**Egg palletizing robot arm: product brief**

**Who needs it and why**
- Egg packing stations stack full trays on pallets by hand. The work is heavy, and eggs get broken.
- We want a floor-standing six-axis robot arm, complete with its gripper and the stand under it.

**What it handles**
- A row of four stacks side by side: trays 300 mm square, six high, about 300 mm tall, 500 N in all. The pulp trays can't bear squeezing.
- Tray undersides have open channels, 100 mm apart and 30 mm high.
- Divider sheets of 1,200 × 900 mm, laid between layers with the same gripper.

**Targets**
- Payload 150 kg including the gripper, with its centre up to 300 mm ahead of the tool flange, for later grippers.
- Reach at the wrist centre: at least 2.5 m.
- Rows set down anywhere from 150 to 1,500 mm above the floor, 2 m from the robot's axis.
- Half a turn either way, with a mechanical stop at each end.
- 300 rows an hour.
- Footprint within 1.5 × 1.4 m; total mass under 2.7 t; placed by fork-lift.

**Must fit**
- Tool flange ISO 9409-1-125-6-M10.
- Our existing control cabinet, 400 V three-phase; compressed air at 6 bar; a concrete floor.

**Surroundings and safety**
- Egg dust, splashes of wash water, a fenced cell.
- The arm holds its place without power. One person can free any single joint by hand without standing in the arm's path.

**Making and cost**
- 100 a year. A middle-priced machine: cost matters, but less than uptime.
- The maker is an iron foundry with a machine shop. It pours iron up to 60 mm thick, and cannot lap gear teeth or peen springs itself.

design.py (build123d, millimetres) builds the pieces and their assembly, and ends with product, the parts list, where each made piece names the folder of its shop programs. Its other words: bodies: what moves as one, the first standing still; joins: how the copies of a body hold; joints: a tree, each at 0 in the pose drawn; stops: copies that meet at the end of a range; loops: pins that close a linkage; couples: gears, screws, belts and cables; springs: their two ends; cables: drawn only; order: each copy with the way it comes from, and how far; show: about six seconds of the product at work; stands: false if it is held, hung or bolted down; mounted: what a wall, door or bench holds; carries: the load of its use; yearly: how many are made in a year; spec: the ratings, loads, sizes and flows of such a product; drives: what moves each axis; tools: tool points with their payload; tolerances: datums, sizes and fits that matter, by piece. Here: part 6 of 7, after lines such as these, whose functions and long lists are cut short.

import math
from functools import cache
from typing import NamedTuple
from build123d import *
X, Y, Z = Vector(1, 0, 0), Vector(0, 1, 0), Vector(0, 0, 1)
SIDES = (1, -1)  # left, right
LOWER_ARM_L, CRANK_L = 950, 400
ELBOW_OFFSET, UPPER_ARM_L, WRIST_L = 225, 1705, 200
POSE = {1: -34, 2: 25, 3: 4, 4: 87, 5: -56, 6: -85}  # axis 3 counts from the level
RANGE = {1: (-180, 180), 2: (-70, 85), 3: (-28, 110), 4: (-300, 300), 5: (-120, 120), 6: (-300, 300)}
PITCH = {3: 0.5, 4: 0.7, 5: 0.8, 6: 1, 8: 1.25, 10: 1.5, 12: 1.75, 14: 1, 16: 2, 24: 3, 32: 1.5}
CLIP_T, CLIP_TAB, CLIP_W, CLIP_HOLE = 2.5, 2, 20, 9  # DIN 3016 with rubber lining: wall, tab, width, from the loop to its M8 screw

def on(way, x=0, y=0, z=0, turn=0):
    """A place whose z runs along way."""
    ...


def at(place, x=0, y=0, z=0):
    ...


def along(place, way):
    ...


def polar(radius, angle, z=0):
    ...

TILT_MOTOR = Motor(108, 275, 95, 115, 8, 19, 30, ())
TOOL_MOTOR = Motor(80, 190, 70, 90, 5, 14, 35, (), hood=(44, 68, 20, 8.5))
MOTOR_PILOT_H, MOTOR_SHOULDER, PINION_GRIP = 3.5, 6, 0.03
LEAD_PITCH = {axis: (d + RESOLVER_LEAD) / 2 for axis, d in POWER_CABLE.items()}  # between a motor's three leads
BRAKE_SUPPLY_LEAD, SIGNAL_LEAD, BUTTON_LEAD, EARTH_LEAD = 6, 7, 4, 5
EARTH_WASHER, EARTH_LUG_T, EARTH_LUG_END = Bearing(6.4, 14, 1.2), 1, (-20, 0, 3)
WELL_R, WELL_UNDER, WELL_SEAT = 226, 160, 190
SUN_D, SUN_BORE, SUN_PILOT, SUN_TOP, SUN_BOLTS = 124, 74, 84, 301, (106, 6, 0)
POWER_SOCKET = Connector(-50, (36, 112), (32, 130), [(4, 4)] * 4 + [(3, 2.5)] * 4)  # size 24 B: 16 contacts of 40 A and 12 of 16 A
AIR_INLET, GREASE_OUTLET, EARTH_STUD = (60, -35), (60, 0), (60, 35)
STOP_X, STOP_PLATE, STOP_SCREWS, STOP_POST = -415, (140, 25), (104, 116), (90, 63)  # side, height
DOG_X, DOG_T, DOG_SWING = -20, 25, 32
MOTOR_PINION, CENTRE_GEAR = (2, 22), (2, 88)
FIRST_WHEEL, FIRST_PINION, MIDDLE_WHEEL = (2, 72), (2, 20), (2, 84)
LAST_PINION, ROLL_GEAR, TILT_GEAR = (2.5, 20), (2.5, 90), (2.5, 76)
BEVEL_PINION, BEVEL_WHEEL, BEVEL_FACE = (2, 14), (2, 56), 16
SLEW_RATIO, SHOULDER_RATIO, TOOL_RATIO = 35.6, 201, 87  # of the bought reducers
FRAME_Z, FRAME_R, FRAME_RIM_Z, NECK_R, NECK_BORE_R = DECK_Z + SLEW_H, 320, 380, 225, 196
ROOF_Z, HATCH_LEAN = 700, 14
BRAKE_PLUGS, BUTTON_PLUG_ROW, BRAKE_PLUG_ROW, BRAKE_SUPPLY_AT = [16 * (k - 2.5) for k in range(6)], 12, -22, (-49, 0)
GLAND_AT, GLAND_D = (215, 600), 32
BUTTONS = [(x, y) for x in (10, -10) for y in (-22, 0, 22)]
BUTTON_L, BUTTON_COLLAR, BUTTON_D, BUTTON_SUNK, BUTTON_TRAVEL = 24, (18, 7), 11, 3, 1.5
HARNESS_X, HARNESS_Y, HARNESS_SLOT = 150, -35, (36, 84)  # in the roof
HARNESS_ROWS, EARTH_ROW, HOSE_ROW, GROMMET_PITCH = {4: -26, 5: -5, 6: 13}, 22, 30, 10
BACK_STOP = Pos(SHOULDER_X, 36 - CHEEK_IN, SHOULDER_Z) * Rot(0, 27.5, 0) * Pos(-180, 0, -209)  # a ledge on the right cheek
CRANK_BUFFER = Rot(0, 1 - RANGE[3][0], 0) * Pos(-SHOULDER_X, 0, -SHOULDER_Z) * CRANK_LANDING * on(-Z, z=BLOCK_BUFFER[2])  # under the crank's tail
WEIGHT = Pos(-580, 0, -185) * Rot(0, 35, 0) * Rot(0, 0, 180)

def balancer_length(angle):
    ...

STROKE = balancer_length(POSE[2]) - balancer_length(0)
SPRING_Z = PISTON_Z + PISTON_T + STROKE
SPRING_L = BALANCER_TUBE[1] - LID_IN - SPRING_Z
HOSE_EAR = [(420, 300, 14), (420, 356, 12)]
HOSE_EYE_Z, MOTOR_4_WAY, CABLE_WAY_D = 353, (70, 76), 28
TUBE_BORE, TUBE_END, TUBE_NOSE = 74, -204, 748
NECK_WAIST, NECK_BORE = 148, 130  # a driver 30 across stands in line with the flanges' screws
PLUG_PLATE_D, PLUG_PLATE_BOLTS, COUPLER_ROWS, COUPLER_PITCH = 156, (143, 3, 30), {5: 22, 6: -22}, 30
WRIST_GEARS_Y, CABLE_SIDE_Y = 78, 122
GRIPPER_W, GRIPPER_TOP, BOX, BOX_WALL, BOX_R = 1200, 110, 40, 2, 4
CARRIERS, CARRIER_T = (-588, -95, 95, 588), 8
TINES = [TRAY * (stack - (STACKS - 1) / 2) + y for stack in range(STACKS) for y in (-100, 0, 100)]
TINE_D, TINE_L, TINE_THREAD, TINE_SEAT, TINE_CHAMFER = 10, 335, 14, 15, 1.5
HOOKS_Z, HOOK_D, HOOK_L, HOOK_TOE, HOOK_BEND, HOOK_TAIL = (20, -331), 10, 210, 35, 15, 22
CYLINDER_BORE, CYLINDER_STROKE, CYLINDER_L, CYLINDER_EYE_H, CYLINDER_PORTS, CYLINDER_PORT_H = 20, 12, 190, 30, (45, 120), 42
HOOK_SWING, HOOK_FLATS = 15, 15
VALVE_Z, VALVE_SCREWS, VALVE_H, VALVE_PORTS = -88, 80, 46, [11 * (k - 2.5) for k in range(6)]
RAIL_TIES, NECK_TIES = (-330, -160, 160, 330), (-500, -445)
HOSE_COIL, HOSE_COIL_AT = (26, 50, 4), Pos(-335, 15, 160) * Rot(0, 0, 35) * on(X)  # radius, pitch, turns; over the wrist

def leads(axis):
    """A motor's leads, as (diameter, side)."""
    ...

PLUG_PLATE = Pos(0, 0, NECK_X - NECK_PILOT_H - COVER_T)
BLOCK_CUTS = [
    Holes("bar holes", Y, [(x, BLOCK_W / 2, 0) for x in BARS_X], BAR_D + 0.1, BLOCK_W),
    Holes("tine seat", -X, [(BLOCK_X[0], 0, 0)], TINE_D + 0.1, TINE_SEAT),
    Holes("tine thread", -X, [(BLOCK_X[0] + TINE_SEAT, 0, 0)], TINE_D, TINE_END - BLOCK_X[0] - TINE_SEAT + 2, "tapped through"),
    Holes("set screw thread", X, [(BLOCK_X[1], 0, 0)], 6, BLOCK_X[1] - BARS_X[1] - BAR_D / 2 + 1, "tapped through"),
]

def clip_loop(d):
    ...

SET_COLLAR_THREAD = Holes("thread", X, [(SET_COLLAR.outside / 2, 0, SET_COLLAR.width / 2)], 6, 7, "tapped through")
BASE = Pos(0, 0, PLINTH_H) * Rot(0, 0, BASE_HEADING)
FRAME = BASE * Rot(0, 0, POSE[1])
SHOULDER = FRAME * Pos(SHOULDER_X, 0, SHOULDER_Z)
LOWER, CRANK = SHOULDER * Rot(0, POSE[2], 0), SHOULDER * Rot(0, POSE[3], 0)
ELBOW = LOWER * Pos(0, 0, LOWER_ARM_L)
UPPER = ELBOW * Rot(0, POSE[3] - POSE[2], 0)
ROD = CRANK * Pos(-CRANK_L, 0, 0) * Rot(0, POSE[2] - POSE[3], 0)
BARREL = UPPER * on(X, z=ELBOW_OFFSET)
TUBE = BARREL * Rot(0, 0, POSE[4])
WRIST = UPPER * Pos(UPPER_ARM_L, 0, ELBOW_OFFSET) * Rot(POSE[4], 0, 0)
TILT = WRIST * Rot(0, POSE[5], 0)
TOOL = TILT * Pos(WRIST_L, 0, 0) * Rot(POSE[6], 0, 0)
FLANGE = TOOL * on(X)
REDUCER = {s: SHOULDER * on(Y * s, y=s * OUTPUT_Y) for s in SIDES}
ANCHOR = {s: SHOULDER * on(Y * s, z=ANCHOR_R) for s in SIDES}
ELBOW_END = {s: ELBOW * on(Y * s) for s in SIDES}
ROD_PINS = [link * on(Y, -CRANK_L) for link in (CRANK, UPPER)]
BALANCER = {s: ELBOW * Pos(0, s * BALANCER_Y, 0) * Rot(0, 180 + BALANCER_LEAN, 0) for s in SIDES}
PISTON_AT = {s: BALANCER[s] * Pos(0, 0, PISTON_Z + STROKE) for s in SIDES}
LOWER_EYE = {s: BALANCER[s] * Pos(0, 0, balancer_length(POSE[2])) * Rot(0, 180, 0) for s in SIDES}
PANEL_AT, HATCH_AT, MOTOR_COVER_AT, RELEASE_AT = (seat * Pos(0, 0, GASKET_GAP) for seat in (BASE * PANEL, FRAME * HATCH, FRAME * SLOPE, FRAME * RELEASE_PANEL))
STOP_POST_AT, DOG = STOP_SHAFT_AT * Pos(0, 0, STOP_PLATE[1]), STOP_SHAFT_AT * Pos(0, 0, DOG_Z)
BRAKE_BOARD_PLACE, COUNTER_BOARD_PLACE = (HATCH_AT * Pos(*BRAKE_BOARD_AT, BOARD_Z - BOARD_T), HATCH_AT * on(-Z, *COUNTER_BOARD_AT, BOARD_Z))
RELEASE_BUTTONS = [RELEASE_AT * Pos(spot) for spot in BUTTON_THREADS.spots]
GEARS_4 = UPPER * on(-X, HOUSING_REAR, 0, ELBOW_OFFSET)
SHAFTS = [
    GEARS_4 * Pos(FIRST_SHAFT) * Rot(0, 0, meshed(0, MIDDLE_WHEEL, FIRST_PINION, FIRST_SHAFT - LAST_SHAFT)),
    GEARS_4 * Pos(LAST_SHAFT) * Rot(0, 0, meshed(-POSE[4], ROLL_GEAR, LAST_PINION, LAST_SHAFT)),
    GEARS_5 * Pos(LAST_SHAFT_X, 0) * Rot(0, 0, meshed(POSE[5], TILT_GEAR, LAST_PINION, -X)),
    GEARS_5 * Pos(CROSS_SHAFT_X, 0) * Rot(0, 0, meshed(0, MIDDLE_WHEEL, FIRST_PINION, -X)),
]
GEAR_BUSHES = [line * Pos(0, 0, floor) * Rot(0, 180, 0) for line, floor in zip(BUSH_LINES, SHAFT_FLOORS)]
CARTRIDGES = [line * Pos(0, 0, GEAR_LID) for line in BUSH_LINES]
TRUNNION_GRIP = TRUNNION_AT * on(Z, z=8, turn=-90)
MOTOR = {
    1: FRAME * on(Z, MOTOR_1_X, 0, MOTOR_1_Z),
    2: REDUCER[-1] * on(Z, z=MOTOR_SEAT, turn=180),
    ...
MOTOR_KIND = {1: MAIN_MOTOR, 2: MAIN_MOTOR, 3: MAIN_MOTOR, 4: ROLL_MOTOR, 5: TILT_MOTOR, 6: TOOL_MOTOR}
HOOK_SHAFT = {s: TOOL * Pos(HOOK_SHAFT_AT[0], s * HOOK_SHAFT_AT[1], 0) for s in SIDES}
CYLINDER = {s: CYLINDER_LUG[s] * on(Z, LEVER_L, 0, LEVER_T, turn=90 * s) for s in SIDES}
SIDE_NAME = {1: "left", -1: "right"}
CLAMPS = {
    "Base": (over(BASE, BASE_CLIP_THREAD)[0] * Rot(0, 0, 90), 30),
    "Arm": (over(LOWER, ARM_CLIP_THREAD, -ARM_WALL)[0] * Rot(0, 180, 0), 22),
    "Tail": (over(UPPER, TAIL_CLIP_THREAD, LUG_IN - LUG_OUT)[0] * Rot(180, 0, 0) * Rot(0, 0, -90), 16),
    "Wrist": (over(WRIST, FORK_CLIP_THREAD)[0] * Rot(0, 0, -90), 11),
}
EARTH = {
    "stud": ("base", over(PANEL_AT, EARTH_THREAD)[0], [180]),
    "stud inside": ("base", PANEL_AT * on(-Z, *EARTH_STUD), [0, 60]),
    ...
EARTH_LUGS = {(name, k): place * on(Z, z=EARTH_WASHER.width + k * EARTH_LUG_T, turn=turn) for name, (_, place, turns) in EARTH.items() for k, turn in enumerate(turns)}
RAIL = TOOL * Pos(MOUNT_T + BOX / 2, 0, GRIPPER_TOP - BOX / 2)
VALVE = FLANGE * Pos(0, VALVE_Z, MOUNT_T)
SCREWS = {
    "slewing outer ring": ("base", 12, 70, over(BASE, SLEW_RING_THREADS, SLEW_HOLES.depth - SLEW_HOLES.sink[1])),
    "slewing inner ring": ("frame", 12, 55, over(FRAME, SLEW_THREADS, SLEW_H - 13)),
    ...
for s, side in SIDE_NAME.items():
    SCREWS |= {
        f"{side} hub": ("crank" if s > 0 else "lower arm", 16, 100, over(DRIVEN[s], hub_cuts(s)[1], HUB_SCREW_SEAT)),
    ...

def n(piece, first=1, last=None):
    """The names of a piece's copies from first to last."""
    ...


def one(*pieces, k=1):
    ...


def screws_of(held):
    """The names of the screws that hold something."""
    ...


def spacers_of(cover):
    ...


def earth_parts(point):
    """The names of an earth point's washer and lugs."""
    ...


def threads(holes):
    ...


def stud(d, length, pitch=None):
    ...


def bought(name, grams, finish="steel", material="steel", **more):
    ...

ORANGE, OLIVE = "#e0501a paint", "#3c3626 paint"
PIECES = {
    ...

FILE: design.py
    "Cable gland": bought("cable gland M32 x 1.5 for three cables", 70, ORANGE, "brass", threads=stud(GLAND_D, 10)),
    "Oil plug": bought("sealing screw plug M12", 18, ORANGE, threads=stud(12, 10)),
    "Bevel pinion": bought("hardened bevel gear, module 2, 14 teeth", 150),
    "Bevel gear": bought("hardened bevel gear, module 2, 56 teeth", 800),
    "Lid dowel": {"bought": "ISO2338 6x16"},
    "Tool dowel": {"bought": "ISO2338 10x24"},
    "Hub dowel": bought("hardened diamond dowel pin 10 p6 x 24, head 9.9 x 12", 12),
    "Tube dowel": bought("hardened diamond dowel pin 6 p6 x 16, head 5.9 x 6", 3),
    "Flange dowel": bought("hardened diamond dowel pin 6 p6 x 16, head 5.9 x 6", 3),
    "Tilt dowel": bought("hardened dowel pin ISO 8734 10 x 24", 15),
    "Adapter dowel": bought("hardened diamond dowel pin 6 p6 x 35, head 5.9 x 25", 6),
    "Bevel gear shim": bought("shim ring DIN 988 30 x 42 x 0.5", 3),
    "Set screw": {"bought": "ISO4026 M6x8"},
    "Hook nut": {"bought": "ISO4032 M10"},
    "Hook lock nut": {"bought": "ISO7040 M10"},
    "Shaft collar": bought("shaft collar DIN 705 A 20", 50, "stainless steel", "stainless steel", threads=threads(SET_COLLAR_THREAD)),
    "Hook bush": bought("flanged polymer plain bush 20 x 23 x 11.5", 3, "white plastic", "acetal (POM)"),
    "Cylinder barrel": bought("pneumatic cylinder bore 20 stroke 12, 6 bar, double-acting, with eyes, throttle fittings and reed switches", 190, "stainless steel", "stainless steel"),
    "Cylinder rod": bought("pneumatic cylinder bore 20 stroke 12, 6 bar, double-acting, with eyes, throttle fittings and reed switches", 90, "chrome", "stainless steel"),
    "Shoulder screw": bought("hardened shoulder screw ISO 7379 8 x 30 M6", 19, "zinc steel", threads=stud(6, 11)),
    "Valve": bought("5/2 solenoid valve 24 V 2 W, spring return, on a block with twin outlets, silencers and sensor sockets", 160, "black plastic", "aluminium"),
}
PAINTED_SCREWS = [SCREWS[held][1:3] for held in ("left reducer", "left bracket", "left elbow shaft", "left upper washer", "left lower washer", "left jacking holes", "upper rod pin", "counterweight", "rear cover", "neck", "gear cover", "gear cover cartridges", "cable cover", "hatch")]
PIECES |= {f"Screw M{size}x{length}": {"bought": f"ISO4762 M{size}x{length}", "finish": ORANGE if (size, length) in PAINTED_SCREWS else "blackened steel"} for _, size, length, _ in SCREWS.values()}
PIECES["Tine block"]["threads"] = threads(BLOCK_CUTS[2])
PIECES["Tine"]["threads"] = stud(TINE_D, -TINE_THREAD)
PIECES["Divider hook"]["threads"] = [{"male": True, "d": HOOK_D, "pitch": PITCH[HOOK_D], "from": [-HOOK_TAIL, 0, 0], "to": [HOOK_TAIL, 0, 0]}]

MOTOR_COPY = {1: ("Main motor", 1), 2: ("Main motor", 2), 3: ("Main motor", 3), 4: ("Roll motor", 1), 5: ("Tilt motor", 1), 6: ("Tool motor", 1)}


def motor_parts(axis, parts=("stator", "brake", "resolver")):
    return ["%s %s-%d" % (MOTOR_COPY[axis][0], part, MOTOR_COPY[axis][1]) for part in parts]


def rotor(axis):
    return motor_parts(axis, ["rotor"])[0]


ECCENTRIC_PARTS = ("Eccentric bush", "Eccentric cartridge", "Cartridge O-ring", "Gear shim")
SETTING_RODS = n("Setting rod", 1, 3) + one("Cross setting rod")
BODIES = {
    "base": one("Base"),
    "stop dog": one("Stop dog", "Stop shaft", "Dog washer"),
    "frame": [
        *one("Turning frame", "Slewing bearing inner ring", "Slewing reducer case", "Motor deck", "Guide seal", "Hatch", "Brake board", "Measurement board", "Battery", "Grommet", "Motor cover", "Deck shim", "Deck O-ring", "Axis 1 O-ring"),
        *one("Hatch gasket", "Cover gasket", "Release panel", "Release gasket"), *spacers_of("Hatch"), *spacers_of("Cover"), *spacers_of("Release"), *n("Buffer", 1, 4),
        *n("Release button case", 1, len(BUTTONS)),
        *(copy for piece in ("Cable gland", "Shoulder reducer case", "Motor plate", "Input seal", "Shoulder O-ring", "Lifting plate", "Anchor pin") for copy in n(piece, 1, 2)),
        *motor_parts(1), *motor_parts(2), *motor_parts(3), *n("Standoff", 1, 8), *n("Oil plug", 1, 6), *n("Lifting hoop", 1, 4), *n("End washer", 3, 4), *n("Eye bearing inner ring", 3, 4),
    ],
    "centre gear": one("Centre gear", "Slewing reducer input"),
    "rotor 1": [rotor(1), "Motor pinion-1"],
    "rotor 2": [rotor(2), "Shoulder reducer input-2"],
    "rotor 3": [rotor(3), "Shoulder reducer input-1"],
    "lower arm": [
        *one("Lower arm", "Crank bearing outer ring", "Arm cable clamp"), *one("Shoulder reducer output", "Hub O-ring", "Hub dowel", k=2), *n("Elbow shim", 1, 4),
        *(copy for piece in ("Elbow shaft", "Elbow bearing inner ring", "End washer", "Eye bearing inner ring", "Link buffer") for copy in n(piece, 1, 2)),
    ],
    "crank": one("Crank", "Crank buffer", "Shoulder reducer output", "Hub O-ring", "Hub dowel", "Crank journal", "Crank bearing inner ring", "Counterweight", "Counterweight slab", "Rod pin", "Pin sleeve", "Rod bearing inner ring"),
    "link rod": ["Link rod-1", *n("Rod bearing outer ring", 1, 2), *n("Circlip", 1, 2)],
    "upper arm": [
        *one("Upper arm housing", "Rear bearing outer ring", "Front bearing outer ring", "Tube seal", "Oil seal", "Gear case", "Gear lid", "Hub seal", "Rear cover", "Axis 4 O-ring", "Tail cable clamp"),
        *(copy for piece in ("Elbow cap", "Elbow shield", "Elbow grommet", "Hose grommet", *ECCENTRIC_PARTS) for copy in n(piece, 1, 2)), *SETTING_RODS[:2],
        *one("Rod pin", "Pin sleeve", "Rod bearing inner ring", k=2), *n("Elbow bearing outer ring", 1, 2), *n("Gear bearing outer ring", 1, 4), *n("Lid dowel", 1, 2), *motor_parts(4), *n("Oil plug", 7, 8), *n("Oil plug", 12),
    ],
    "rotor 4": [rotor(4), "Motor pinion-2"],
    "first shaft 4": [*one("First pinion shaft", "First gear wheel"), *n("Gear bearing inner ring", 1, 2)],
    "last shaft 4": [*one("Last pinion shaft", "Middle gear wheel"), *n("Gear bearing inner ring", 3, 4)],
    "wrist": [
        *one("Arm tube", "Oil seal track", "Tube seal track", "Rear bearing inner ring", "Front bearing inner ring", "Roll gear", "Tube shim", "Arm extender", "Wrist neck", "Wrist fork", "Wrist gear cover", "Wrist cable cover", "Axis 5 O-ring"),
        *n("Gear bearing outer ring", 5, 8), *n("Tilt bearing outer ring", 1, 2), *n("Lid dowel", 3, 4), *motor_parts(5), *n("Oil plug", 9, 11), *n("Neck cable tie", 1, 2),
        *one("Wrist plug plate", "Wrist cable clamp"), *n("Wrist coupler", 1, 6), *n("Tube dowel", 1, 4), *(copy for piece in ECCENTRIC_PARTS for copy in n(piece, 3, 4)), *SETTING_RODS[2:],
    ],
    "rotor 5": [rotor(5), "Bevel pinion shim-1", "Bevel pinion-1"],
    "cross shaft 5": [*one("Cross pinion shaft", "Bevel gear", "Bevel gear shim"), *n("Gear bearing inner ring", 7, 8)],
    "last shaft 5": [*one("Last pinion shaft", "Middle gear wheel", k=2), *n("Gear bearing inner ring", 5, 6)],
    "tilt": [*one("Tilt housing", "Tilt gear", "Cable trunnion", "Tilt shim", "Trunnion grommet", "Motor adapter", "Tool reducer case"), *n("Tilt bearing inner ring", 1, 2), *n("Tilt dowel", 1, 2), *one("Adapter dowel"), *motor_parts(6)],
    "rotor 6": [rotor(6), "Tool reducer input-1"],
    "tool": [
        *one("Tool flange", "Tool reducer output", "Flange dowel", "Tool dowel", "Centring ring", "Mounting plate", "Top rail", "Back plate", "Valve"),
        *(copy for piece in ("Upright", "Upright shoe", "Bar carrier", "Shaft lug", "Hook bush", "Rail cable tie") for copy in n(piece, 1, 4)),
        *(copy for piece in ("Tine bar", "Cylinder lug", "Shoulder screw", "Rail plug") for copy in n(piece, 1, 2)),
        *(copy for piece in ("Tine block", "Tine", "Set screw") for copy in n(piece, 1, len(TINES))),
    ],
}


def hinge(name, parent, child, place, way, travel=None):
    return {"name": name, "type": "hinge", "on": parent, "moves": child, "at": place.position, "axis": along(place, way), **({"range": travel} if travel else {})}

def axis_joint(number, parent, child, place, way):
    return hinge(f"axis {number}", parent, child, place, way, [end - POSE[number] for end in RANGE[number]])


def gear_pair(follower, driver, pinion, wheel, copies):
    return {"follows": follower, "drive": driver, "ratio": -wheel[1] / pinion[1], "between": copies}


JOINTS = [
    axis_joint(1, "base", "frame", FRAME * Pos(0, 0, FRAME_Z), Z),
    axis_joint(2, "frame", "lower arm", SHOULDER, Y),
    axis_joint(3, "frame", "crank", SHOULDER, Y),
    hinge("elbow", "lower arm", "upper arm", ELBOW, Y),
    hinge("rod pivot", "crank", "link rod", ROD, Y),
    axis_joint(4, "upper arm", "wrist", BARREL, Z),
    axis_joint(5, "wrist", "tilt", WRIST, Y),
    axis_joint(6, "tilt", "tool", TOOL, X),
    hinge("stop dog", "base", "stop dog", STOP_POST_AT * Pos(0, 0, STOP_POST[1] / 2), Z, [-DOG_SWING, DOG_SWING]),  # lies free until the frame's lug pushes it over
    hinge("centre gear", "frame", "centre gear", FRAME * Pos(0, 0, SUN_TOP), Z),
    *[hinge(f"rotor {axis}", parent, f"rotor {axis}", MOTOR[axis], -Z if axis == 4 else Z) for axis, parent in zip(MOTOR, ("frame",) * 3 + ("upper arm", "wrist", "tilt"))],
    *[hinge(name, parent, name, shaft, Z) for name, parent, shaft in zip(("first shaft 4", "last shaft 4", "last shaft 5", "cross shaft 5"), ("upper arm", "upper arm", "wrist", "wrist"), SHAFTS)],
]
LOOPS = [{"between": ["link rod", "upper arm"], "at": ROD_PINS[1].position, "axis": along(UPPER, Y)}]
COUPLES = [
    {"follows": "centre gear", "drive": "axis 1", "ratio": -SLEW_RATIO, "between": one("Slewing reducer input", "Slewing reducer carrier"), "unit": True},
    gear_pair("rotor 1", "centre gear", MOTOR_PINION, CENTRE_GEAR, one("Motor pinion", "Centre gear")),
    {"follows": "rotor 2", "drive": "axis 2", "ratio": -SHOULDER_RATIO, "between": one("Shoulder reducer input", "Shoulder reducer output", k=2), "unit": True},
    {"follows": "rotor 3", "drive": "axis 3", "ratio": SHOULDER_RATIO, "between": one("Shoulder reducer input", "Shoulder reducer output"), "unit": True},
    gear_pair("last shaft 4", "axis 4", LAST_PINION, ROLL_GEAR, one("Last pinion shaft", "Roll gear")) | {"ratio": ROLL_GEAR[1] / LAST_PINION[1]},  # the two axes look opposite ways
    gear_pair("first shaft 4", "last shaft 4", FIRST_PINION, MIDDLE_WHEEL, one("First pinion shaft", "Middle gear wheel")),
    gear_pair("rotor 4", "first shaft 4", MOTOR_PINION, FIRST_WHEEL, ["Motor pinion-2", "First gear wheel-1"]),
    gear_pair("last shaft 5", "axis 5", LAST_PINION, TILT_GEAR, ["Last pinion shaft-2", "Tilt gear-1"]),
    gear_pair("cross shaft 5", "last shaft 5", FIRST_PINION, MIDDLE_WHEEL, ["Cross pinion shaft-1", "Middle gear wheel-2"]),
    gear_pair("rotor 5", "cross shaft 5", BEVEL_PINION, BEVEL_WHEEL, one("Bevel pinion", "Bevel gear")),
    {"follows": "rotor 6", "drive": "axis 6", "ratio": TOOL_RATIO, "between": one("Tool reducer input", "Tool reducer output"), "unit": True},
]
SPRINGS = []


def drive(axis, rated, peak, speed):
    return {"joint": f"axis {axis}", "by": motor_parts(axis, ["stator", "rotor"]), "rated": rated, "peak": peak, "speed": speed, "brake": True}


# Motor torque x ratio x efficiency, and no more than the reducers and teeth bear.
# The balancers carry up to 5,200 Nm of axis 2's load, and leave its drive 2,000 at most.
# The rated load, with its centre 300 off the flange, asks 750 Nm of axis 4 or 5.
DRIVES = [drive(1, 2200, 5800, 100), drive(2, 3130, 7800, 90), drive(3, 3130, 7800, 90), drive(4, 770, 1300, 120), drive(5, 760, 1300, 120), drive(6, 330, 700, 190)]


def pairs(how, firsts, seconds):
    """Joins each of firsts to the one of seconds at its place, or to the only one."""
    return [[a, seconds[k % len(seconds)], how] for k, a in enumerate(firsts)]


SHAFT_COPIES = ["First pinion shaft-1", "Last pinion shaft-1", "Last pinion shaft-2", "Cross pinion shaft-1"]
PLINTH_WALLS = n("Plinth side", 1, 2) + n("Plinth end", 1, 2)
# Steel is MAG welded, stainless steel TIG welded. The motors' pinions are keyed as well.
# Gear wheels, the arm tube's seal tracks and the crank journal are shrunk, and the standoffs clinched, not pressed
JOINS = [
    *pairs("weld", PLINTH_WALLS, one("Plinth top")),
    *pairs("weld", n("Plinth pad", 1, 3), one("Plinth top")),
    *pairs("press", n("Guide sleeve", 1, 2), n("Plinth pad", 2, 3)),
    *pairs("weld", one("Stop post"), one("Stop plate")),
    *pairs("press", one("Oil seal", "Flange dowel", "Trunnion grommet"), one("Upper arm housing", "Tool flange", "Cable trunnion")),
    *pairs("press", n("Hole plug", 1, 4) + n("Stop pin", 1, 2), one("Base")),
    ["Counterweight slab-1", "Counterweight-1", "glue"],
    *pairs("glue", one("Connector gasket", "Hatch gasket", "Cover gasket", "Release gasket"), one("Connector plate", "Hatch", "Motor cover", "Release panel")),  # self-adhesive
    *pairs("press", n("Hub dowel", 1, 2) + n("Tube dowel", 1, 4), one("Crank", "Lower arm", "Arm tube", "Arm tube", "Arm extender", "Wrist fork")),
    *pairs("press", n("Tilt dowel", 1, 2) + one("Adapter dowel"), one("Tilt housing")),
    *pairs("weld", PLINTH_WALLS, n("Floor rail", 1, 2) + n("Cross rail", 1, 2)),
    *[[f"{a}-{j}", f"{b}-{k}", "weld"] for a, b in (("Plinth end", "Plinth side"), ("Cross rail", "Floor rail")) for j in (1, 2) for k in (1, 2)],
    *pairs("weld", n("Lifting hoop", 1, 2), one("Lifting plate")),
    *pairs("weld", n("Lifting hoop", 3, 4), one("Lifting plate", k=2)),
    *pairs("press", n("Standoff", 1, 8), one("Hatch")),
    *pairs("press", n("Motor pinion", 1, 2) + one("Bevel pinion"), [rotor(axis) for axis in (1, 4, 5)]),  # shrunk on warm, which spares the motors' bearings
    *pairs("press", one("Guide seal", "Tube seal", "Hub seal"), one("Motor deck", "Upper arm housing", "Gear lid")),
    *pairs("press", one("Crank journal", "Crank bearing inner ring"), one("Crank", "Crank journal")),
    *pairs("press", n("Rod bearing outer ring", 1, 2), one("Link rod")),
    *pairs("press", n("Eye bearing outer ring", 1, 4), n("Balancer eye", 1, 4)),
    *pairs("press", n("Elbow bearing outer ring", 1, 2) + one("Rear bearing outer ring", "Front bearing outer ring"), one("Upper arm housing")),
    *pairs("press", one("Rear bearing inner ring", "Front bearing inner ring", "Oil seal track", "Tube seal track"), one("Arm tube")),
    ["Guide seal track-1", "Cable guide-1", "press"],
    *pairs("press", ["First gear wheel-1", *n("Middle gear wheel", 1, 2), "Bevel gear-1"], SHAFT_COPIES),
    *pairs("press", n("Gear bearing inner ring", 1, 8), [shaft for shaft in SHAFT_COPIES for _ in SIDES]),
    *pairs("press", n("Gear bearing outer ring", 1, 8), [copy for k in range(1, 5) for copy in one("Eccentric bush", "Eccentric cartridge", k=k)]),
    *pairs("glue", SETTING_RODS, n("Eccentric cartridge", 1, 4)),  # retaining compound, as on the next
    *pairs("glue", n("Tilt bearing outer ring", 1, 2), one("Wrist fork")),
    *pairs("press", n("Lid dowel", 1, 2), one("Gear case")),
    *pairs("press", n("Lid dowel", 3, 4), one("Wrist fork")),
    *pairs("press", n("Tilt bearing inner ring", 1, 2), one("Tilt gear", "Cable trunnion")),
    *pairs("press", one("Tool dowel", "Grommet"), one("Tool flange", "Turning frame")),
    *pairs("press", [copy for piece in ("Elbow cap", "Elbow shield", "Elbow grommet", "Hose grommet") for copy in n(piece, 1, 2)], one("Upper arm housing")),
    *pairs("press", n("Rail plug", 1, 2), one("Top rail")),
    *pairs("tie", n("Neck cable tie", 1, 2), one("Wrist neck")),
    *pairs("tie", n("Rail cable tie", 1, 4), one("Top rail")),
    *pairs("press", n("Hook bush", 1, 4), n("Shaft lug", 1, 4)),
    *pairs("weld", one("Centring ring", "Top rail") + n("Upright", 2, 3), one("Mounting plate")),
    *pairs("weld", n("Upright", 1, 4) + n("Cylinder lug", 1, 2), one("Top rail")),
    *pairs("weld", n("Upright", 1, 4), one("Back plate")),
    *pairs("weld", n("Upright", 1, 4) + n("Bar carrier", 1, 4), n("Upright shoe", 1, 4)),
    *[[bar, carrier, "weld"] for bar in n("Tine bar", 1, 2) for carrier in n("Bar carrier", 1, 4)],
    *pairs("weld", n("Shaft lug", 1, 4), ["Upright-4", "Upright-4", "Upright-1", "Upright-1"]),
]

for k, (s, side) in enumerate(SIDE_NAME.items(), 1):
    balancer, piston, hooks, cylinder, cylinder_rod = (f"{side} {what}" for what in ("balancer", "piston", "hooks", "cylinder", "cylinder rod"))
    BODIES |= {
        balancer: one("Balancer tube", "Balancer cap", "Balancer end", "Balancer eye", "Eye bearing outer ring", "Rod bush", "Outer spring", "Inner spring", k=k),
        piston: one("Piston", "Piston guide", "Piston rod", "Piston plug", k=k) + one("Balancer eye", "Eye bearing outer ring", k=k + 2),
        hooks: one("Hook shaft", "Hook lever", "Shaft collar", k=k) + [copy for piece in ("Divider hook", "Hook nut", "Hook lock nut") for copy in n(piece, 2 * k - 1, 2 * k)] + n("Shoulder screw", k + 2) + n("Set screw", len(TINES) + k),
        cylinder: n("Cylinder barrel", k),
        cylinder_rod: n("Cylinder rod", k),
    }
    JOINTS += [
        hinge(balancer, "lower arm", balancer, BALANCER[s], Y),
        hinge(piston, balancer, piston, PISTON_AT[s], Z, [-STROKE, balancer_length(RANGE[2][1]) - balancer_length(POSE[2])]) | {"type": "slide"},
        hinge(hooks, "tool", hooks, HOOK_SHAFT[s], Z * s, [0, HOOK_SWING]),
        hinge(cylinder, "tool", cylinder, CYLINDER[s], Z),
        hinge(cylinder_rod, cylinder, cylinder_rod, CYLINDER[s] * Pos(0, 0, CYLINDER_EYE_H / 2 + 2), X, [0, CYLINDER_STROKE]) | {"type": "slide"},
    ]
    LOOPS += [
        {"between": [piston, "frame"], "at": LOWER_EYE[s].position, "axis": along(FRAME, Y)},
        {"between": [cylinder_rod, hooks], "at": at(CYLINDER[s], CYLINDER_L, 0, CYLINDER_EYE_H / 2), "axis": along(TOOL, Z)},
    ]
    SPRINGS += [{"copy": copy, "from": [piston, at(BALANCER[s], z=SPRING_Z)], "to": [balancer, at(BALANCER[s], z=SPRING_Z + SPRING_L)]} for copy in one("Outer spring", "Inner spring", k=k)]
    DRIVES.append({"joint": hooks, "by": one("Cylinder barrel", "Cylinder rod", k=k), "rated": 6, "peak": 7, "speed": 90, "brake": False})
    JOINS += pairs("weld", one("Balancer cap", "Balancer end", "Piston", "Piston plug", "Hook lever", k=k), one("Balancer tube", "Balancer tube", "Piston rod", "Piston rod", "Hook shaft", k=k))
    JOINS += pairs("press", one("Rod bush", "Input seal", "Elbow bearing inner ring", k=k), one("Balancer end", "Motor plate", "Elbow shaft", k=k))
for k, place in enumerate(RELEASE_BUTTONS, 1):
    button = f"release button {k}"
    BODIES[button] = n("Release button", k)
    JOINTS.append(hinge(button, "frame", button, place, -Z, [0, BUTTON_TRAVEL]) | {"type": "slide", "holds_by": one("Release button case", "Release button", k=k)})  # its own spring returns it
for held, (body, *_) in SCREWS.items():
    BODIES[body] += screws_of(held)
for point, (body, *_) in EARTH.items():
    BODIES[body] += earth_parts(point)


# ---------------------------------------------------------------- order of assembly


def put(copies, link=None, way=Z, travel=60):
    step = {"put": [copies] if isinstance(copies, str) else copies}
    return step if link is None else step | {"from": along(link, way), "travel": travel}


def screw(held):
    _, _, length, places = SCREWS[held]
    return put(screws_of(held), places[0], Z, length + 20)


def from_the_side(held):
    """The neck's screws come in between its two flanges."""
    _, _, length, places = SCREWS[held]
    middle = sum((place.position for place in places), Vector()) / len(places)
    return [{"put": [copy], "path": [along(place, Z) * (length + 5), (place.position - middle) * 2]} for copy, place in zip(screws_of(held), places)]


def rings(piece, k=1):
    return one(f"{piece} inner ring", f"{piece} outer ring", k=k)


def group(name, *steps):
    return {"group": name, "steps": list(steps)}


def whole_motor(axis):
    return motor_parts(axis) + [rotor(axis)]


def motor_with_pinion(axis):
    name = f"motor {axis}"
    return [group(name, put(whole_motor(axis)), *[put(copy, MOTOR[axis], -Z) for copy in BODIES[f"rotor {axis}"][1:]], put(f"Axis {axis} O-ring-1", MOTOR[axis], -Z, 80)), put("@" + name, MOTOR[axis], Z, 140), screw(name)]


def shoulder_drive(k, s):
    side, axis, place = SIDE_NAME[s], 4 - k, REDUCER[s]
    return [
        group(f"{side} reducer", put(one("Shoulder reducer case", "Shoulder reducer output", "Shoulder reducer input", k=k)), put(n("Hub O-ring", k), place, -Z)),
        put(f"@{side} reducer", place, Z, 150),
        screw(f"{side} hub"),
        group(f"{side} plate", put(n("Motor plate", k)), put(n("Input seal", k), place, -Z), put(n("Oil plug", 2 * k - 1, 2 * k), place)),
        put(n("Shoulder O-ring", k), place),
        put(f"@{side} plate", place),
        screw(f"{side} reducer"),
        put(whole_motor(axis), place),
        screw(f"{side} motor"),
        put(one("Anchor pin", "Cable gland", k=k), place),
    ]


def balancer_steps(k, s):
    side, place = SIDE_NAME[s], BALANCER[s]
    return [
        group(
            f"{side} balancer",
            put(n("Balancer tube", k)),
            put(n("Balancer end", k), place),
            put(n("Rod bush", k), place),
            put(one("Outer spring", "Inner spring", k=k), place, -Z, 550),
            group(f"{side} piston", put(n("Piston rod", k)), put(n("Piston", k), place, -Z), put(n("Piston plug", k), place), put(n("Piston guide", k), place, Z, 560)),
            put(f"@{side} piston", place, -Z, 650),
            put(n("Balancer eye", k + 2), place),
            screw(f"{side} lower eye") | {"travel": 650},
            group(f"{side} cap", put(n("Balancer cap", k)), put(n("Balancer eye", k), place, -Z), screw(f"{side} upper eye")),
            put(f"@{side} cap", place, -Z),
            put(rings("Eye bearing", k), place, Y),
            put(rings("Eye bearing", k + 2), place, Y),
        ),
        put(f"@{side} balancer", ANCHOR[s]),
        put(n("End washer", k) + n("End washer", k + 2), ANCHOR[s]),
        screw(f"{side} upper washer"),
        screw(f"{side} lower washer"),
        {"put": screws_of(f"{side} jacking holes"), "path": [along(place, -Z) * 20, along(ANCHOR[s], Z) * 200]},
        group(f"{side} bracket", put(n("Lifting plate", k)), put(n("Lifting hoop", 2 * k - 1, 2 * k), ANCHOR[s])),
        put(f"@{side} bracket", ANCHOR[s]),
        screw(f"{side} bracket"),
    ]


def gear_shaft(k, wheel_parts, wheel_way):
    """On the bench press a pinion shaft gets its wheel and the inner rings of its two bearings, which come apart; then it goes into its housing."""
    place, name = SHAFTS[k - 1], f"gear shaft {k}"
    steps = put(SHAFT_COPIES[k - 1]), *[put(copy, place, wheel_way, 110) for copy in wheel_parts], put(n("Gear bearing inner ring", 2 * k - 1), place, -Z), put(n("Gear bearing inner ring", 2 * k), place)
    return [group(name, *steps), put("@" + name, place, Z, 220)]


def bush_steps(k):
    """A bush gets its bearing's outer ring, with the rollers, on the bench press."""
    place, name = GEAR_BUSHES[k - 1], f"bush {k}"
    return [group(name, put(n("Eccentric bush", k)), put(n("Gear bearing outer ring", 2 * k - 1), place, -Z)), put("@" + name, place, -Z, 230)]


def cartridge_steps(k):
    """Through the closed lid: the rod goes down the shaft and into the bush at its far end."""
    place, name = CARTRIDGES[k - 1], f"cartridge {k}"
    steps = put(n("Eccentric cartridge", k)), put(one("Gear shim", "Cartridge O-ring", k=k), place, -Z), put(n("Gear bearing outer ring", 2 * k), place, -Z), put(SETTING_RODS[k - 1], place, -Z)
    return [group(name, *steps), put("@" + name, place, Z, 260)]


def gasket_steps(cover, place):
    return [put(f"{cover} gasket-1", place, -Z), put(spacers_of(cover), place, -Z)]


def earth_steps(point):
    place = EARTH[point][1]
    return [*[put(copy, place, Z, 20) for copy in earth_parts(point)], put("Earth nut-1", place) if point == "stud inside" else screw(f"{point} earth")]


def hook_steps(k, s):
    hooks = [step for j in (2 * k - 1, 2 * k) for step in (group(f"hook {j}", put(n("Divider hook", j)), put(n("Hook nut", j), TOOL, -X)), put(f"@hook {j}", TOOL, X))]
    return [
        put(n("Hook bush", 2 * k - 1), TOOL, Z, 20),
        put(n("Hook bush", 2 * k), TOOL, -Z, 20),
        put(n("Shaft collar", k), TOOL, X),
        group(f"hook shaft {k}", put(n("Hook shaft", k)), put(n("Hook lever", k), TOOL)),
        put(f"@hook shaft {k}", TOOL, Z, 480),
        put(n("Set screw", len(TINES) + k), TOOL, X),
        *hooks,
        put(n("Hook lock nut", 2 * k - 1, 2 * k), TOOL, -X, 16),
        put(one("Cylinder barrel", "Cylinder rod", k=k), TOOL),
        put(n("Shoulder screw", k) + n("Shoulder screw", k + 2), TOOL),
    ]


ON_THE_BARS = [copy for _, copy in sorted(zip([*TINES, *CARRIERS], n("Tine block", 1, len(TINES)) + n("Bar carrier", 1, 4)))]
ORDER = [
    put(n("Floor rail", 1, 2)),
    put(n("Cross rail", 1, 2), BASE),
    put(n("Plinth side", 1, 2), BASE),
    put(n("Plinth end", 1, 2), BASE, Z, 250),
    put("Plinth top-1", BASE),
    put(n("Plinth pad", 1, 3), BASE),
    put(n("Guide sleeve", 1, 2), BASE),
    put(n("Floor anchor", 1, 10), BASE),
    group(
        "axis 1",
        put("Turning frame-1"),
        put(rings("Slewing bearing"), FRAME, -Z),
        screw("slewing inner ring"),
        group("deck", put("Motor deck-1"), put("Guide seal-1", FRAME, -Z), put(n("Oil plug", 5, 6), FRAME), *motor_with_pinion(1)),
        put("Deck shim-1", FRAME, -Z, 80),
        put("@deck", FRAME, -Z, 340),
        put("Deck O-ring-1", FRAME, -Z),
        group("reducer 1", put(one("Slewing reducer case", "Slewing reducer carrier", "Slewing reducer input")), put("Centre gear-1", FRAME), screw("centre gear")),
        put("@reducer 1", FRAME, -Z),
        screw("reducer 1 case"),
        group("base", put("Base-1"), put("Carrier O-ring-1", BASE, Z, 110), put(n("Hole plug", 1, 4), BASE), screw("spare stops"), put(one("Guide O-ring", "Base cable clamp", "Drain fitting"), BASE, -Z, 170), screw("base clamp")),
        put("@base", BASE, -Z, 130),
        screw("slewing outer ring"),
        screw("reducer 1 carrier"),
        group("cable guide", put("Cable guide-1"), put("Guide seal track-1", BASE)),
        put("@cable guide", BASE, -Z, 380),
        put("Guide ring-1", BASE, -Z, 200),
        screw("cable guide"),
    ),
    put("@axis 1", BASE),
    *[{"put": n(piece, k + 1), "path": [Z * 135, along(BASE, polar(400, 120 * k))]} for piece in ("Foot washer", "Foot bolt") for k in range(3)],
    group("stop", put("Stop plate-1"), put("Stop post-1", BASE)),
    put("@stop", BASE),
    screw("stop"),
    put(n("Stop pin", 1, 2), BASE),
    put("Stop shaft-1", BASE, Z, 100),
    screw("stop shaft"),
    put("Stop dog-1", BASE),
    put("Dog washer-1", BASE),
    screw("stop dog"),
    group("connectors", put("Connector plate-1"), *gasket_steps("Connector", PANEL_AT), put(one("Power socket", "Signal socket", "Air inlet", "Grease outlet"), PANEL_AT), screw("sockets"), *earth_steps("stud"), *earth_steps("stud inside")),
    put("@connectors", PANEL_AT),
    screw("connector plate"),
    *[step for point in ("base", "plinth", "frame") for step in earth_steps(point)],
    put(n("Buffer", 1, 3) + one("Grommet"), FRAME),
    put("Buffer-4", FRAME * BACK_STOP),
    group("motor cover", put("Motor cover-1"), *gasket_steps("Cover", MOTOR_COVER_AT)),
    {"put": ["@motor cover"], "path": [along(MOTOR_COVER_AT, Z) * 20, along(FRAME, -X) * 600]},
    screw("motor cover"),
    group(
        "arm and crank",
        put("Lower arm-1"),
        put("Hub dowel-2", LOWER, -Y),
        *earth_steps("lower arm"),
        {"put": ["Arm cable clamp-1"], "path": [along(LOWER, Y) * 100, along(LOWER, Z) * 420]},
        {"put": screws_of("arm clamp"), "path": [along(LOWER, Y) * 100, along(LOWER, Z) * 420]},
        put(n("Link buffer", 1, 2), LOWER, -X, 80),
        screw("link buffers") | {"travel": 90},
        group("counterweight", put("Counterweight-1"), put("Counterweight slab-1", CRANK * WEIGHT, -X, 420)),
        group(
            "crank",
            put("Crank-1"),
            put("Hub dowel-1", CRANK, Y),
            put("Crank journal-1", CRANK, -Y),
            put(rings("Crank bearing"), CRANK, -Y),
            put("@counterweight", CRANK * WEIGHT, X, 100),
            screw("counterweight"),
            put("Crank buffer-1", CRANK * CRANK_BUFFER),
            screw("crank buffer") | {"travel": 90},
        ),
        put("@crank", CRANK, Y, 120),
    ),
    put("@arm and crank", FRAME, Z, 500),
    *shoulder_drive(1, 1),
    *shoulder_drive(2, -1),
    group(
        "upper arm",
        put("Upper arm housing-1"),
        *earth_steps("upper arm"),
        put("Tail cable clamp-1", UPPER, -Z, 140),
        {"put": screws_of("tail clamp"), "path": [along(UPPER, Y) * 50, along(UPPER, -Z) * 140]},
        put(n("Hose grommet", 1, 2), UPPER, X),
        put("Elbow grommet-1", UPPER, Y),
        put("Elbow grommet-2", UPPER, -Y),
        put(rings("Elbow bearing", 1), UPPER, Y),
        put(rings("Elbow bearing", 2), UPPER, -Y),
        *[put(n("Elbow shield", k), ELBOW_END[s]) for k, s in enumerate(SIDES, 1)],
        put(rings("Front bearing"), BARREL),
        put("Tube seal-1", BARREL),
        group("arm tube", put("Arm tube-1"), put("Tube seal track-1", BARREL, -Z, 970)),
        put("@arm tube", BARREL, Z, 970),
        put("Oil seal track-1", GEARS_4),
        put(one("Oil seal", "Tube dowel"), GEARS_4),
        put(rings("Rear bearing"), GEARS_4),
        put("Gear case-1", GEARS_4),
        screw("gear case"),
        put("Tube shim-1", GEARS_4, Z, 90),
        *bush_steps(1),
        *bush_steps(2),
        put("Roll gear-1", GEARS_4, Z, 80),
        screw("roll gear"),
        *motor_with_pinion(4),
        *gear_shaft(1, one("First gear wheel"), -Z),
        *gear_shaft(2, one("Middle gear wheel"), Z),
        put(n("Lid dowel", 1, 2), GEARS_4),
        put("Gear lid-1", GEARS_4),
        screw("gear lid"),
        *cartridge_steps(2),
        *cartridge_steps(1),
        screw("gear lid cartridges"),
        put("Hub seal-1", GEARS_4),
        put(n("Oil plug", 7, 8), GEARS_4, -Z),
        put("Oil plug-12", UPPER, -Y),
        put("Tube dowel-2", BARREL),
        put("Arm extender-1", BARREL),
        screw("extender") | {"travel": 240},
        put("Tube dowel-3", BARREL),
    ),
    put("@upper arm", UPPER, Z, 200),
    put("Elbow shaft-1", ELBOW_END[1], Z, 80),
    put("Elbow shaft-2", ELBOW_END[-1], Z, 80),
    *[put(n("Elbow shim", k) + n("Elbow shim", k + 2), ELBOW, X * s) for k, s in enumerate(SIDES, 1)],
    screw("left elbow shaft"),
    screw("right elbow shaft"),
    # A spacer between the lugs backs the inner rings while the shafts are pressed in; the caps follow from there.
    *[{"put": n("Elbow cap", k), "path": [along(UPPER, Y * -s) * 30, along(UPPER, X) * 200]} for k, s in enumerate(SIDES, 1)],
    group("link rod", put("Link rod-1"), put(rings("Rod bearing", 1), ROD, Y, 70), put(rings("Rod bearing", 2), ROD, Y, 70), put(n("Circlip", 1, 2), ROD, Y)),
    {"put": ["@link rod"], "turn": {"at": ROD.position, "axis": along(ROD, Y), "angle": -20}, "from": along(CRANK, Z), "travel": 130},
    put(n("Rod pin", 1, 2), ROD, -Y, 190),
    put(n("Pin sleeve", 1, 2), ROD, Y, 100),
    screw("lower rod pin"),
    screw("upper rod pin"),
    *balancer_steps(1, 1),
    *balancer_steps(2, -1),
    group(
        "wrist",
        put("Wrist fork-1"),
        group(
            "axis 6",
            put("Tilt housing-1"),
            put("Adapter dowel-1", TILT, X),
            group("motor 6", put("Motor adapter-1"), put(whole_motor(6), MOTOR[6]), screw("motor 6")),
            put("@motor 6", TILT, X, 220),
            put(one("Tool reducer case", "Tool reducer output", "Tool reducer input"), TILT, X),
            screw("reducer 6"),
            group("tool flange", put("Tool flange-1"), put("Flange dowel-1", FLANGE, -Z)),
            put("@tool flange", FLANGE),
            screw("tool flange"),
            put("Tool dowel-1", FLANGE),
        ),
        put("@axis 6", WRIST, X, 260),
        put("Tilt shim-1", WRIST, -Y),
        group("trunnion", put("Cable trunnion-1"), put(rings("Tilt bearing", 2), WRIST, Y)),
        put("@trunnion", WRIST, -Y),
        screw("cable trunnion"),
        put(one("Trunnion grommet", "Wrist cable clamp"), WRIST, -Y),
        screw("wrist clamp"),
        *motor_with_pinion(5),
        put(n("Tilt dowel", 1, 2), WRIST, Y, 230),
        *bush_steps(3),
        *bush_steps(4),
        group("tilt gear", put("Tilt gear-1"), put(rings("Tilt bearing", 1), WRIST, -Y)),
        put("@tilt gear", WRIST, Y, 100),
        screw("tilt gear"),
        *gear_shaft(4, one("Bevel gear shim", "Bevel gear"), -Z),
        *gear_shaft(3, one("Middle gear wheel", k=2), Z),
        put(n("Lid dowel", 3, 4), WRIST, Y),
        put("Wrist gear cover-1", WRIST, Y),
        screw("gear cover"),
        *cartridge_steps(3),
        *cartridge_steps(4),
        screw("gear cover cartridges"),
        put(n("Oil plug", 9, 10), WRIST, Y),
        put("Wrist cable cover-1", WRIST, -Y),
        screw("cable cover"),
        put("Oil plug-11", WRIST, -Y),
        put("Tube dowel-4", WRIST, -X),
        put("Wrist neck-1", WRIST, -X, 260),
        *from_the_side("fork"),
        group("plug plate", put("Wrist plug plate-1"), put(n("Wrist coupler", 1, 6), WRIST, -X)),
        put("@plug plate", WRIST, -X),
        screw("plug plate"),
    ),
    put("@wrist", BARREL),
    *from_the_side("neck"),
    put("Rear cover-1", GEARS_4),
    screw("rear cover"),
    group("release panel", put("Release panel-1"), *gasket_steps("Release", RELEASE_AT), *[put(one("Release button case", "Release button", k=k), RELEASE_AT) for k in MOTOR]),
    put("@release panel", RELEASE_AT),
    screw("release panel"),
    group(
        "hatch",
        put("Hatch-1"),
        put(n("Standoff", 1, 8), HATCH_AT),
        *gasket_steps("Hatch", HATCH_AT),
        put(one("Brake board", "Measurement board", "Battery"), HATCH_AT, -Z),
        screw("boards"),
        screw("battery"),
    ),
    put("@hatch", HATCH_AT),
    screw("hatch"),
    group(
        "gripper",
        put("Top rail-1"),
        put(n("Upright", 1, 4), TOOL, -Z),
        put(n("Upright shoe", 1, 4), TOOL, -Z),
        put(one("Mounting plate", "Back plate"), TOOL, -X),
        put("Centring ring-1", TOOL, -X),
        put(n("Shaft lug", 1, 4) + n("Cylinder lug", 1, 2), TOOL, X),
        group("fork", put(ON_THE_BARS[0]), put(n("Tine bar", 1, 2), TOOL, Y), *[put(copy, TOOL, Y, GRIPPER_W) for copy in ON_THE_BARS[1:]]),
        put("@fork", TOOL, -Z),
        put(n("Set screw", 1, len(TINES)), TOOL, X),
        put(n("Tine", 1, len(TINES)), TOOL, -X),
        *hook_steps(1, 1),
        *hook_steps(2, -1),
        *[put(n("Rail plug", k), TOOL, Y * s, 20) for k, s in enumerate(SIDES, 1)],
        put("Valve-1", FLANGE),
        screw("valve"),
    ),
    put("@gripper", FLANGE),
    screw("gripper"),
    {"put": n("Neck cable tie", 1, 2) + n("Rail cable tie", 1, 4), "in_place": "tied"},
]

# ---------------------------------------------------------------- harness

# Where each lead lies in a clamp, off its middle. A motor's leads are (axis, side): 0 is its power, -1 its brake, 1 its resolver.
PACKED = {
    "Base": {(1, 0): (-7.7, -6.3), (2, 0): (2.7, -9.6), (3, 0): (-0.5, 2.7), (4, 0): (-10.5, 3.3), (5, 0): (9.5, 4.8), (6, 0): (-6.2, 10), "brakes": (6.5, -2), "signal": (0.5, 11.7), "air": (10.6, -6.4), "valve": (12.6, -1.4), "earth": (6.5, 11.1)},
    "Arm": {(4, 0): (0.1, -6.8), (4, -1): (-0.4, 0.1), (4, 1): (9, -1.2), (5, 0): (-6.8, -1), (5, -1): (-3.3, 8.7), (5, 1): (6.9, -5.7), (6, 0): (6.7, 4.3), (6, -1): (-6.3, -7.4), (6, 1): (-6.8, 5.9), "air": (1.6, 8.3), "valve": (-2.1, 4.2), "earth": (4, -1.1)},
    "Tail": {(5, 0): (3.9, -0.7), (5, -1): (3.1, 5.7), (5, 1): (-5.3, 2.5), (6, 0): (-3.7, -3.2), (6, -1): (0.7, -6.4), (6, 1): (-1.3, 5.5)},
    "Wrist": {(6, 0): (-2.4, -0.9), (6, -1): (0.7, 3.6), (6, 1): (3.5, 0.1)},
}
ROUND_THE_GUIDE = ["brakes", "signal", "air", "valve", *((axis, 0) for axis in MOTOR)]  # the earth lead runs up their middle


def route(body, link, *points, across=Y):
    """A stretch of a cable's way on one link. Cables that share it lie side by side along across."""
    return [(body, at(link, *point), along(link, across)) for point in points]


def cable(d, lane, way, finish="black rubber"):
    spots = [spot + across * lane for _, spot, across in way]
    legs = [b - a for a, b in zip(spots, spots[1:])]
    return {"d": d, "finish": finish, "through": [[body, spot, (a + b).normalized()] for (body, _, _), spot, a, b in zip(way, spots, legs[:1] + legs, legs + legs[-1:])]}


def clamped(body, name, lead):
    place, d = CLAMPS[name]
    u, v = PACKED[name][lead]
    return route(body, place * Pos(clip_loop(d)), *[(u, share * CLIP_W, v) for share in (1.2, 0.6, -0.6, -1.2)], across=Vector())


def behind_the_plate(x, y, depth=16):
    return route("base", PANEL_AT, (x, y, -depth), (x, y, -depth - 45))


def riser(lead):
    """Through the clamp under the base and up the cable guide."""
    spot = polar(20, 36 * ROUND_THE_GUIDE.index(lead)) if lead in ROUND_THE_GUIDE else Vector()
    return (
        clamped("base", "Base", lead)
        + route("base", BASE, (-115, 45 + spot.Y, 95 - spot.X), (spot.X - 45, 12 + spot.Y, 72 - spot.X), spot + Z * 125, spot + Z * WELL_UNDER)
        + route("frame", BASE, spot + Z * 350, spot + Z * 400)
    )


def plug(axis, body):
    m = MOTOR_KIND[axis]
    return route(body, MOTOR[axis], *[(0, m.side / 2 + m.plug[1] + out, m.plug[0]) for out in (40, 0)], across=Z)


def to_gland(s):
    x, z = GLAND_AT
    return route("frame", FRAME, (x - 25, s * 170, z + 5), (x, s * 225, z), (x, s * 290, z), (x - 12, s * 420, z + 50), across=X)


def up_the_arm(y, lead, x=0, spread=1):
    """Through the frame's roof and the hollow lower arm; it bends on the shoulder's and the elbow's axes."""
    return (
        route("frame", FRAME * Pos(HARNESS_X + x, HARNESS_Y + y), *[(0, 0, ROOF_Z + z) for z in (-42, -24, 6, 24)], across=X * spread)
        + route("frame", SHOULDER, (x, HARNESS_Y + y, -70))
        + route("lower arm", LOWER * Pos(x, y), (0, HARNESS_Y, 60), (0, HARNESS_Y, 330))
        + clamped("lower arm", "Arm", lead)[::-1]
        + route("lower arm", LOWER * Pos(x, y), (20, -45, 755), (0, -8, LOWER_ARM_L - 110))
    )


def coupler(axis, way):
    """Out of the wrist's couplers, forward (1) or back (-1)."""
    return route("wrist", TUBE * PLUG_PLATE, *[(COUPLER_ROWS[axis], 0, way * z) for z in (10, 50)], across=Y * COUPLER_PITCH / LEAD_PITCH[axis])


def through_the_tube(axis, side, z):
    """Under the tail's web, round inside the rear cover and forward through the arm tube."""
    y, hub = HARNESS_ROWS[axis], ELBOW_OFFSET + z
    return (
        up_the_arm(y, (axis, side), spread=GROMMET_PITCH / LEAD_PITCH[axis])
        + route("upper arm", UPPER * Pos(0, y), (-70, -20, 5))
        + clamped("upper arm", "Tail", (axis, side))
        + route("upper arm", UPPER * Pos(0, y), (-250, -20, 4), (-305, 0, 55), (-328, 0, 125), (-345, 0, hub - 35), (-310, 0, hub - 2), (-270, 0, hub), (-100, 0, hub))
        + route("wrist", UPPER * Pos(0, y), (TUBE_NOSE - 100, 0, hub), (TUBE_NOSE + 40, 0, hub))
        + coupler(axis, -1)[::-1]
    )


def to_the_valve(lead, y, port):
    """Out of the elbow and through the eye on the upper arm. Eye, neck ties and rail stand in line with axes 4 to 6 at 0.

    The bight before the neck is longer than the 950 that axis 4 winds up at 300 degrees; the coil over the wrist pays out for axes 5 and 6.
    """
    x, z = MOTOR_4_WAY
    eye, on_neck, on_rail = HOSE_EAR[0][0], NECK_WAIST / 2 + 3.5, BOX / 2 + 3.5
    radius, pitch, turns = HOSE_COIL
    return (
        up_the_arm(HOSE_ROW, lead, y)
        + route("upper arm", UPPER * Pos(y, 0), (35, 16, 30), (x - 1, 42, z - 1), (x, 104, z), (x + 40, 128, 150), (120, 122, 290), (130, 70, 420), (220, 25, 480 - y))
        + route("upper arm", UPPER * Pos(eye, y, HOSE_EYE_Z), (-110, 5, 70), (-60, 0, 6), (-30, 0, 0), (30, 0, 0), (60, -2, 0))
        + route("upper arm", UPPER * Pos(eye + y, y, HOSE_EYE_Z), (140, -105, -45), (220, -140, -200), (350, -140, -310), (510, -130, -255))
        + route("wrist", WRIST * Pos(0, y), (-635, -45, 112), (-555, 0, 84), *[(tie + past, 0, on_neck) for tie in NECK_TIES for past in (-15, 15)], (-385, 0, 108))
        + route("wrist", WRIST * HOSE_COIL_AT * Pos(0, 0, y), *[polar(radius, 60 * k - 90, pitch * k / 6) for k in range(6 * turns + 1)])
        + route("tool", RAIL * Pos(0, 0, 6 + y / 2), (-70, 90, 130), (30, 250, 60), (on_rail + 4, 240, 8), (on_rail, 185, 0), (on_rail, 140, 0), (62, 65, -60))
        + route("tool", VALVE, (port, 0, VALVE_H + 26), (port, 0, VALVE_H))
    )


def board_plug(place, x, y, z):
    return route("frame", place, (x, y, z), (x, y, z + math.copysign(25, z)), across=Vector())


def to_motor(axis, side):
    if axis < 4:
        return {1: [], 2: to_gland(-1), 3: to_gland(1)}[axis] + plug(axis, "frame")
    if axis > 4:
        return through_the_tube(axis, side, {5: 6, 6: -6}[axis])
    x, z = MOTOR_4_WAY
    return up_the_arm(HARNESS_ROWS[4], (4, side), spread=GROMMET_PITCH / LEAD_PITCH[4]) + route("upper arm", UPPER, (35, -14, 30), (x - 1, -42, z - 1), (x, -105, z), (50, -190, 45), across=Z) + plug(4, "upper arm")


# Between the clamp and the trunnion, motor 6's leads lie in a flat spiral, which opens and closes with axis 5.
SPIRAL = [(98, 140), (86, 90), (82, 40), (78, -10), (72, -60), (66, -110), (58, -160), (50, -215), (42, -275)]  # radius, angle


def in_the_wrist(axis, side):
    """Motor 6's plugs go through the trunnion first, and its leads are drawn after them as the motor slides in."""
    if axis == 5:
        return coupler(5, 1) + route("wrist", MOTOR[5], *[(x, 0, TILT_MOTOR.length + z) for x, z in ((40, 75), (0, 35), (0, MOTOR_SHOULDER))], across=-Y)
    _, outlet, _, height = TOOL_MOTOR.hood
    return (
        coupler(6, 1)
        + route("wrist", WRIST, (-630, -56, 0), (-590, -59, 0), (-365, -59, 0), (-325, -63, 0), (-245, -102, 0), across=Z)
        + clamped("wrist", "Wrist", (6, side))[::-1]
        + route("wrist", WRIST * on(-Y, y=10 - CABLE_SIDE_Y), *[polar(*spot) for spot in SPIRAL], across=Z)
        + route("tilt", TRUNNION_GRIP, (0, 18, 22), (0, 0, 4), (0, 0, -16), across=X * GROMMET_PITCH / LEAD_PITCH[6])
        + route("tilt", MOTOR[6] * Pos(0, (TOOL_MOTOR.side + height) / 2, outlet), (0, 7, 17), (0, 0.5, 5), (0, 0, 0), across=X)
    )


PAST_MOTOR_1 = {1: (60, 150, 545), 2: (60, -120, 560), 3: (20, 115, 585), 4: (20, -62, 598), 5: (20, -40, 598), 6: (20, -22, 598)}


def past_motor_1(x, y, z):
    return route("frame", FRAME, (5, 0.7 * y, z - 70), (x, y, z), *[(x + 75, y, z + 28)] * (z > 550))


def motor_cables(axis):
    sheath = "#e0501a plastic" if axis < 4 else "black rubber"
    round_the_motor = route("frame", FRAME, (225, 60, 605), (170, 150, 570), across=Z) * (axis == 1)
    starts = {
        0: behind_the_plate(POWER_SOCKET.x, 13 * (axis - 3.5)) + riser((axis, 0)) + past_motor_1(*PAST_MOTOR_1[axis]),
        -1: board_plug(BRAKE_BOARD_PLACE, BRAKE_PLUGS[axis - 1], BRAKE_PLUG_ROW, -7) + round_the_motor,
        1: board_plug(COUNTER_BOARD_PLACE, 6 * axis - 38 + 34 * (axis > 3), 44, 14) + round_the_motor,
    }
    return [
        *[cable(d, side * LEAD_PITCH[axis], starts[side] + to_motor(axis, side), sheath) for d, side in leads(axis)],
        *[cable(d, side * LEAD_PITCH[axis], in_the_wrist(axis, side)) for d, side in leads(axis) if axis in COUPLER_ROWS],
    ]

def button_lead(k):
    """Two cores, from a release button down inside the cheek and over motor 1 to the brake board."""
    way = route("frame", RELEASE_BUTTONS[k], (0, 0, -BUTTON_L), (0, 0, -BUTTON_L - 22), across=Vector()) + route("frame", FRAME, (40, 192, 650), (120, 140, 635), (200, 10, 635), across=Z)
    return cable(BUTTON_LEAD, BUTTON_LEAD * (k - 2.5), way + board_plug(BRAKE_BOARD_PLACE, BRAKE_PLUGS[k], BUTTON_PLUG_ROW, -6)[::-1])


def earth_lead(start, way, end, rise=5):
    """From a lug, or from the start of its way, to a lug."""
    first, last = (route(EARTH[lug[0]][0], EARTH_LUGS[lug] * Pos(EARTH_LUG_END), (0, 0, 0), (-14, 0, rise)) if lug else [] for lug in (start, end))
    return cable(EARTH_LEAD, 0, first + way + last[::-1], "green plastic")


EARTH_UP_THE_ARM = up_the_arm(EARTH_ROW, "earth")
EARTH_LEADS = [
    earth_lead(None, route("base", PANEL_AT, (POWER_SOCKET.x + 12, 35, -16), (POWER_SOCKET.x + 20, 35, -50), (EARTH_STUD[0] - 45, 35, -50), (EARTH_STUD[0] - 29, 35, -28)), ("stud inside", 0), 12),
    earth_lead(("stud", 0), route("base", PANEL_AT, (120, 25, 14)), ("base", 0)),
    earth_lead(("base", 1), [], ("plinth", 0)),
    earth_lead(("stud inside", 1), route("base", PANEL_AT, (25, 55, -60)) + riser("earth") + past_motor_1(20, -15, 598) + EARTH_UP_THE_ARM[:4] + route("frame", FRAME, (HARNESS_X, 12, ROOF_Z + 34)), ("frame", 0)),
    earth_lead(("frame", 1), route("frame", SHOULDER, (12, 15, -165), (8, 0, -70)) + route("lower arm", LOWER, (25, -5, 25)), ("lower arm", 0)),
    earth_lead(("lower arm", 1), route("lower arm", LOWER, (40, -50, 85)) + EARTH_UP_THE_ARM[6:] + route("upper arm", UPPER, (-10, 0, 40)), ("upper arm", 0)),
]


def cylinder_leads(s):
    """From the valve along the top rail: a hose to each end of a cylinder, and the lead of its reed switches."""
    def along_the_rail(port, z):
        return route("tool", VALVE, (port, 0, VALVE_H), (port, 0, VALVE_H + 22)) + route("tool", RAIL, (55, s * 60, z - 70), (28, s * 110, z - 8), *[(BOX / 2 + 3.5, s * (y + past), z) for y in RAIL_TIES[2:] for past in (-20, 0, 20)])

    hoses = [along_the_rail(s * port, z) + route("tool", CYLINDER[s], (-25, 0, 45), (x - 22, 0, 72), (x, 0, CYLINDER_PORT_H + 14), (x, 0, CYLINDER_PORT_H)) for port, z, x in zip(VALVE_PORTS[4:], (-6, -10.5), CYLINDER_PORTS)]
    lead = along_the_rail(VALVE_PORTS[2], -2) + route("tool", CYLINDER[s], (-20, 0, -28), (20, 0, -20), (40, 0, 1), (55, 0, 1))
    return [*(cable(4, 0, hose, "black plastic") for hose in hoses), cable(3, 0, lead)]
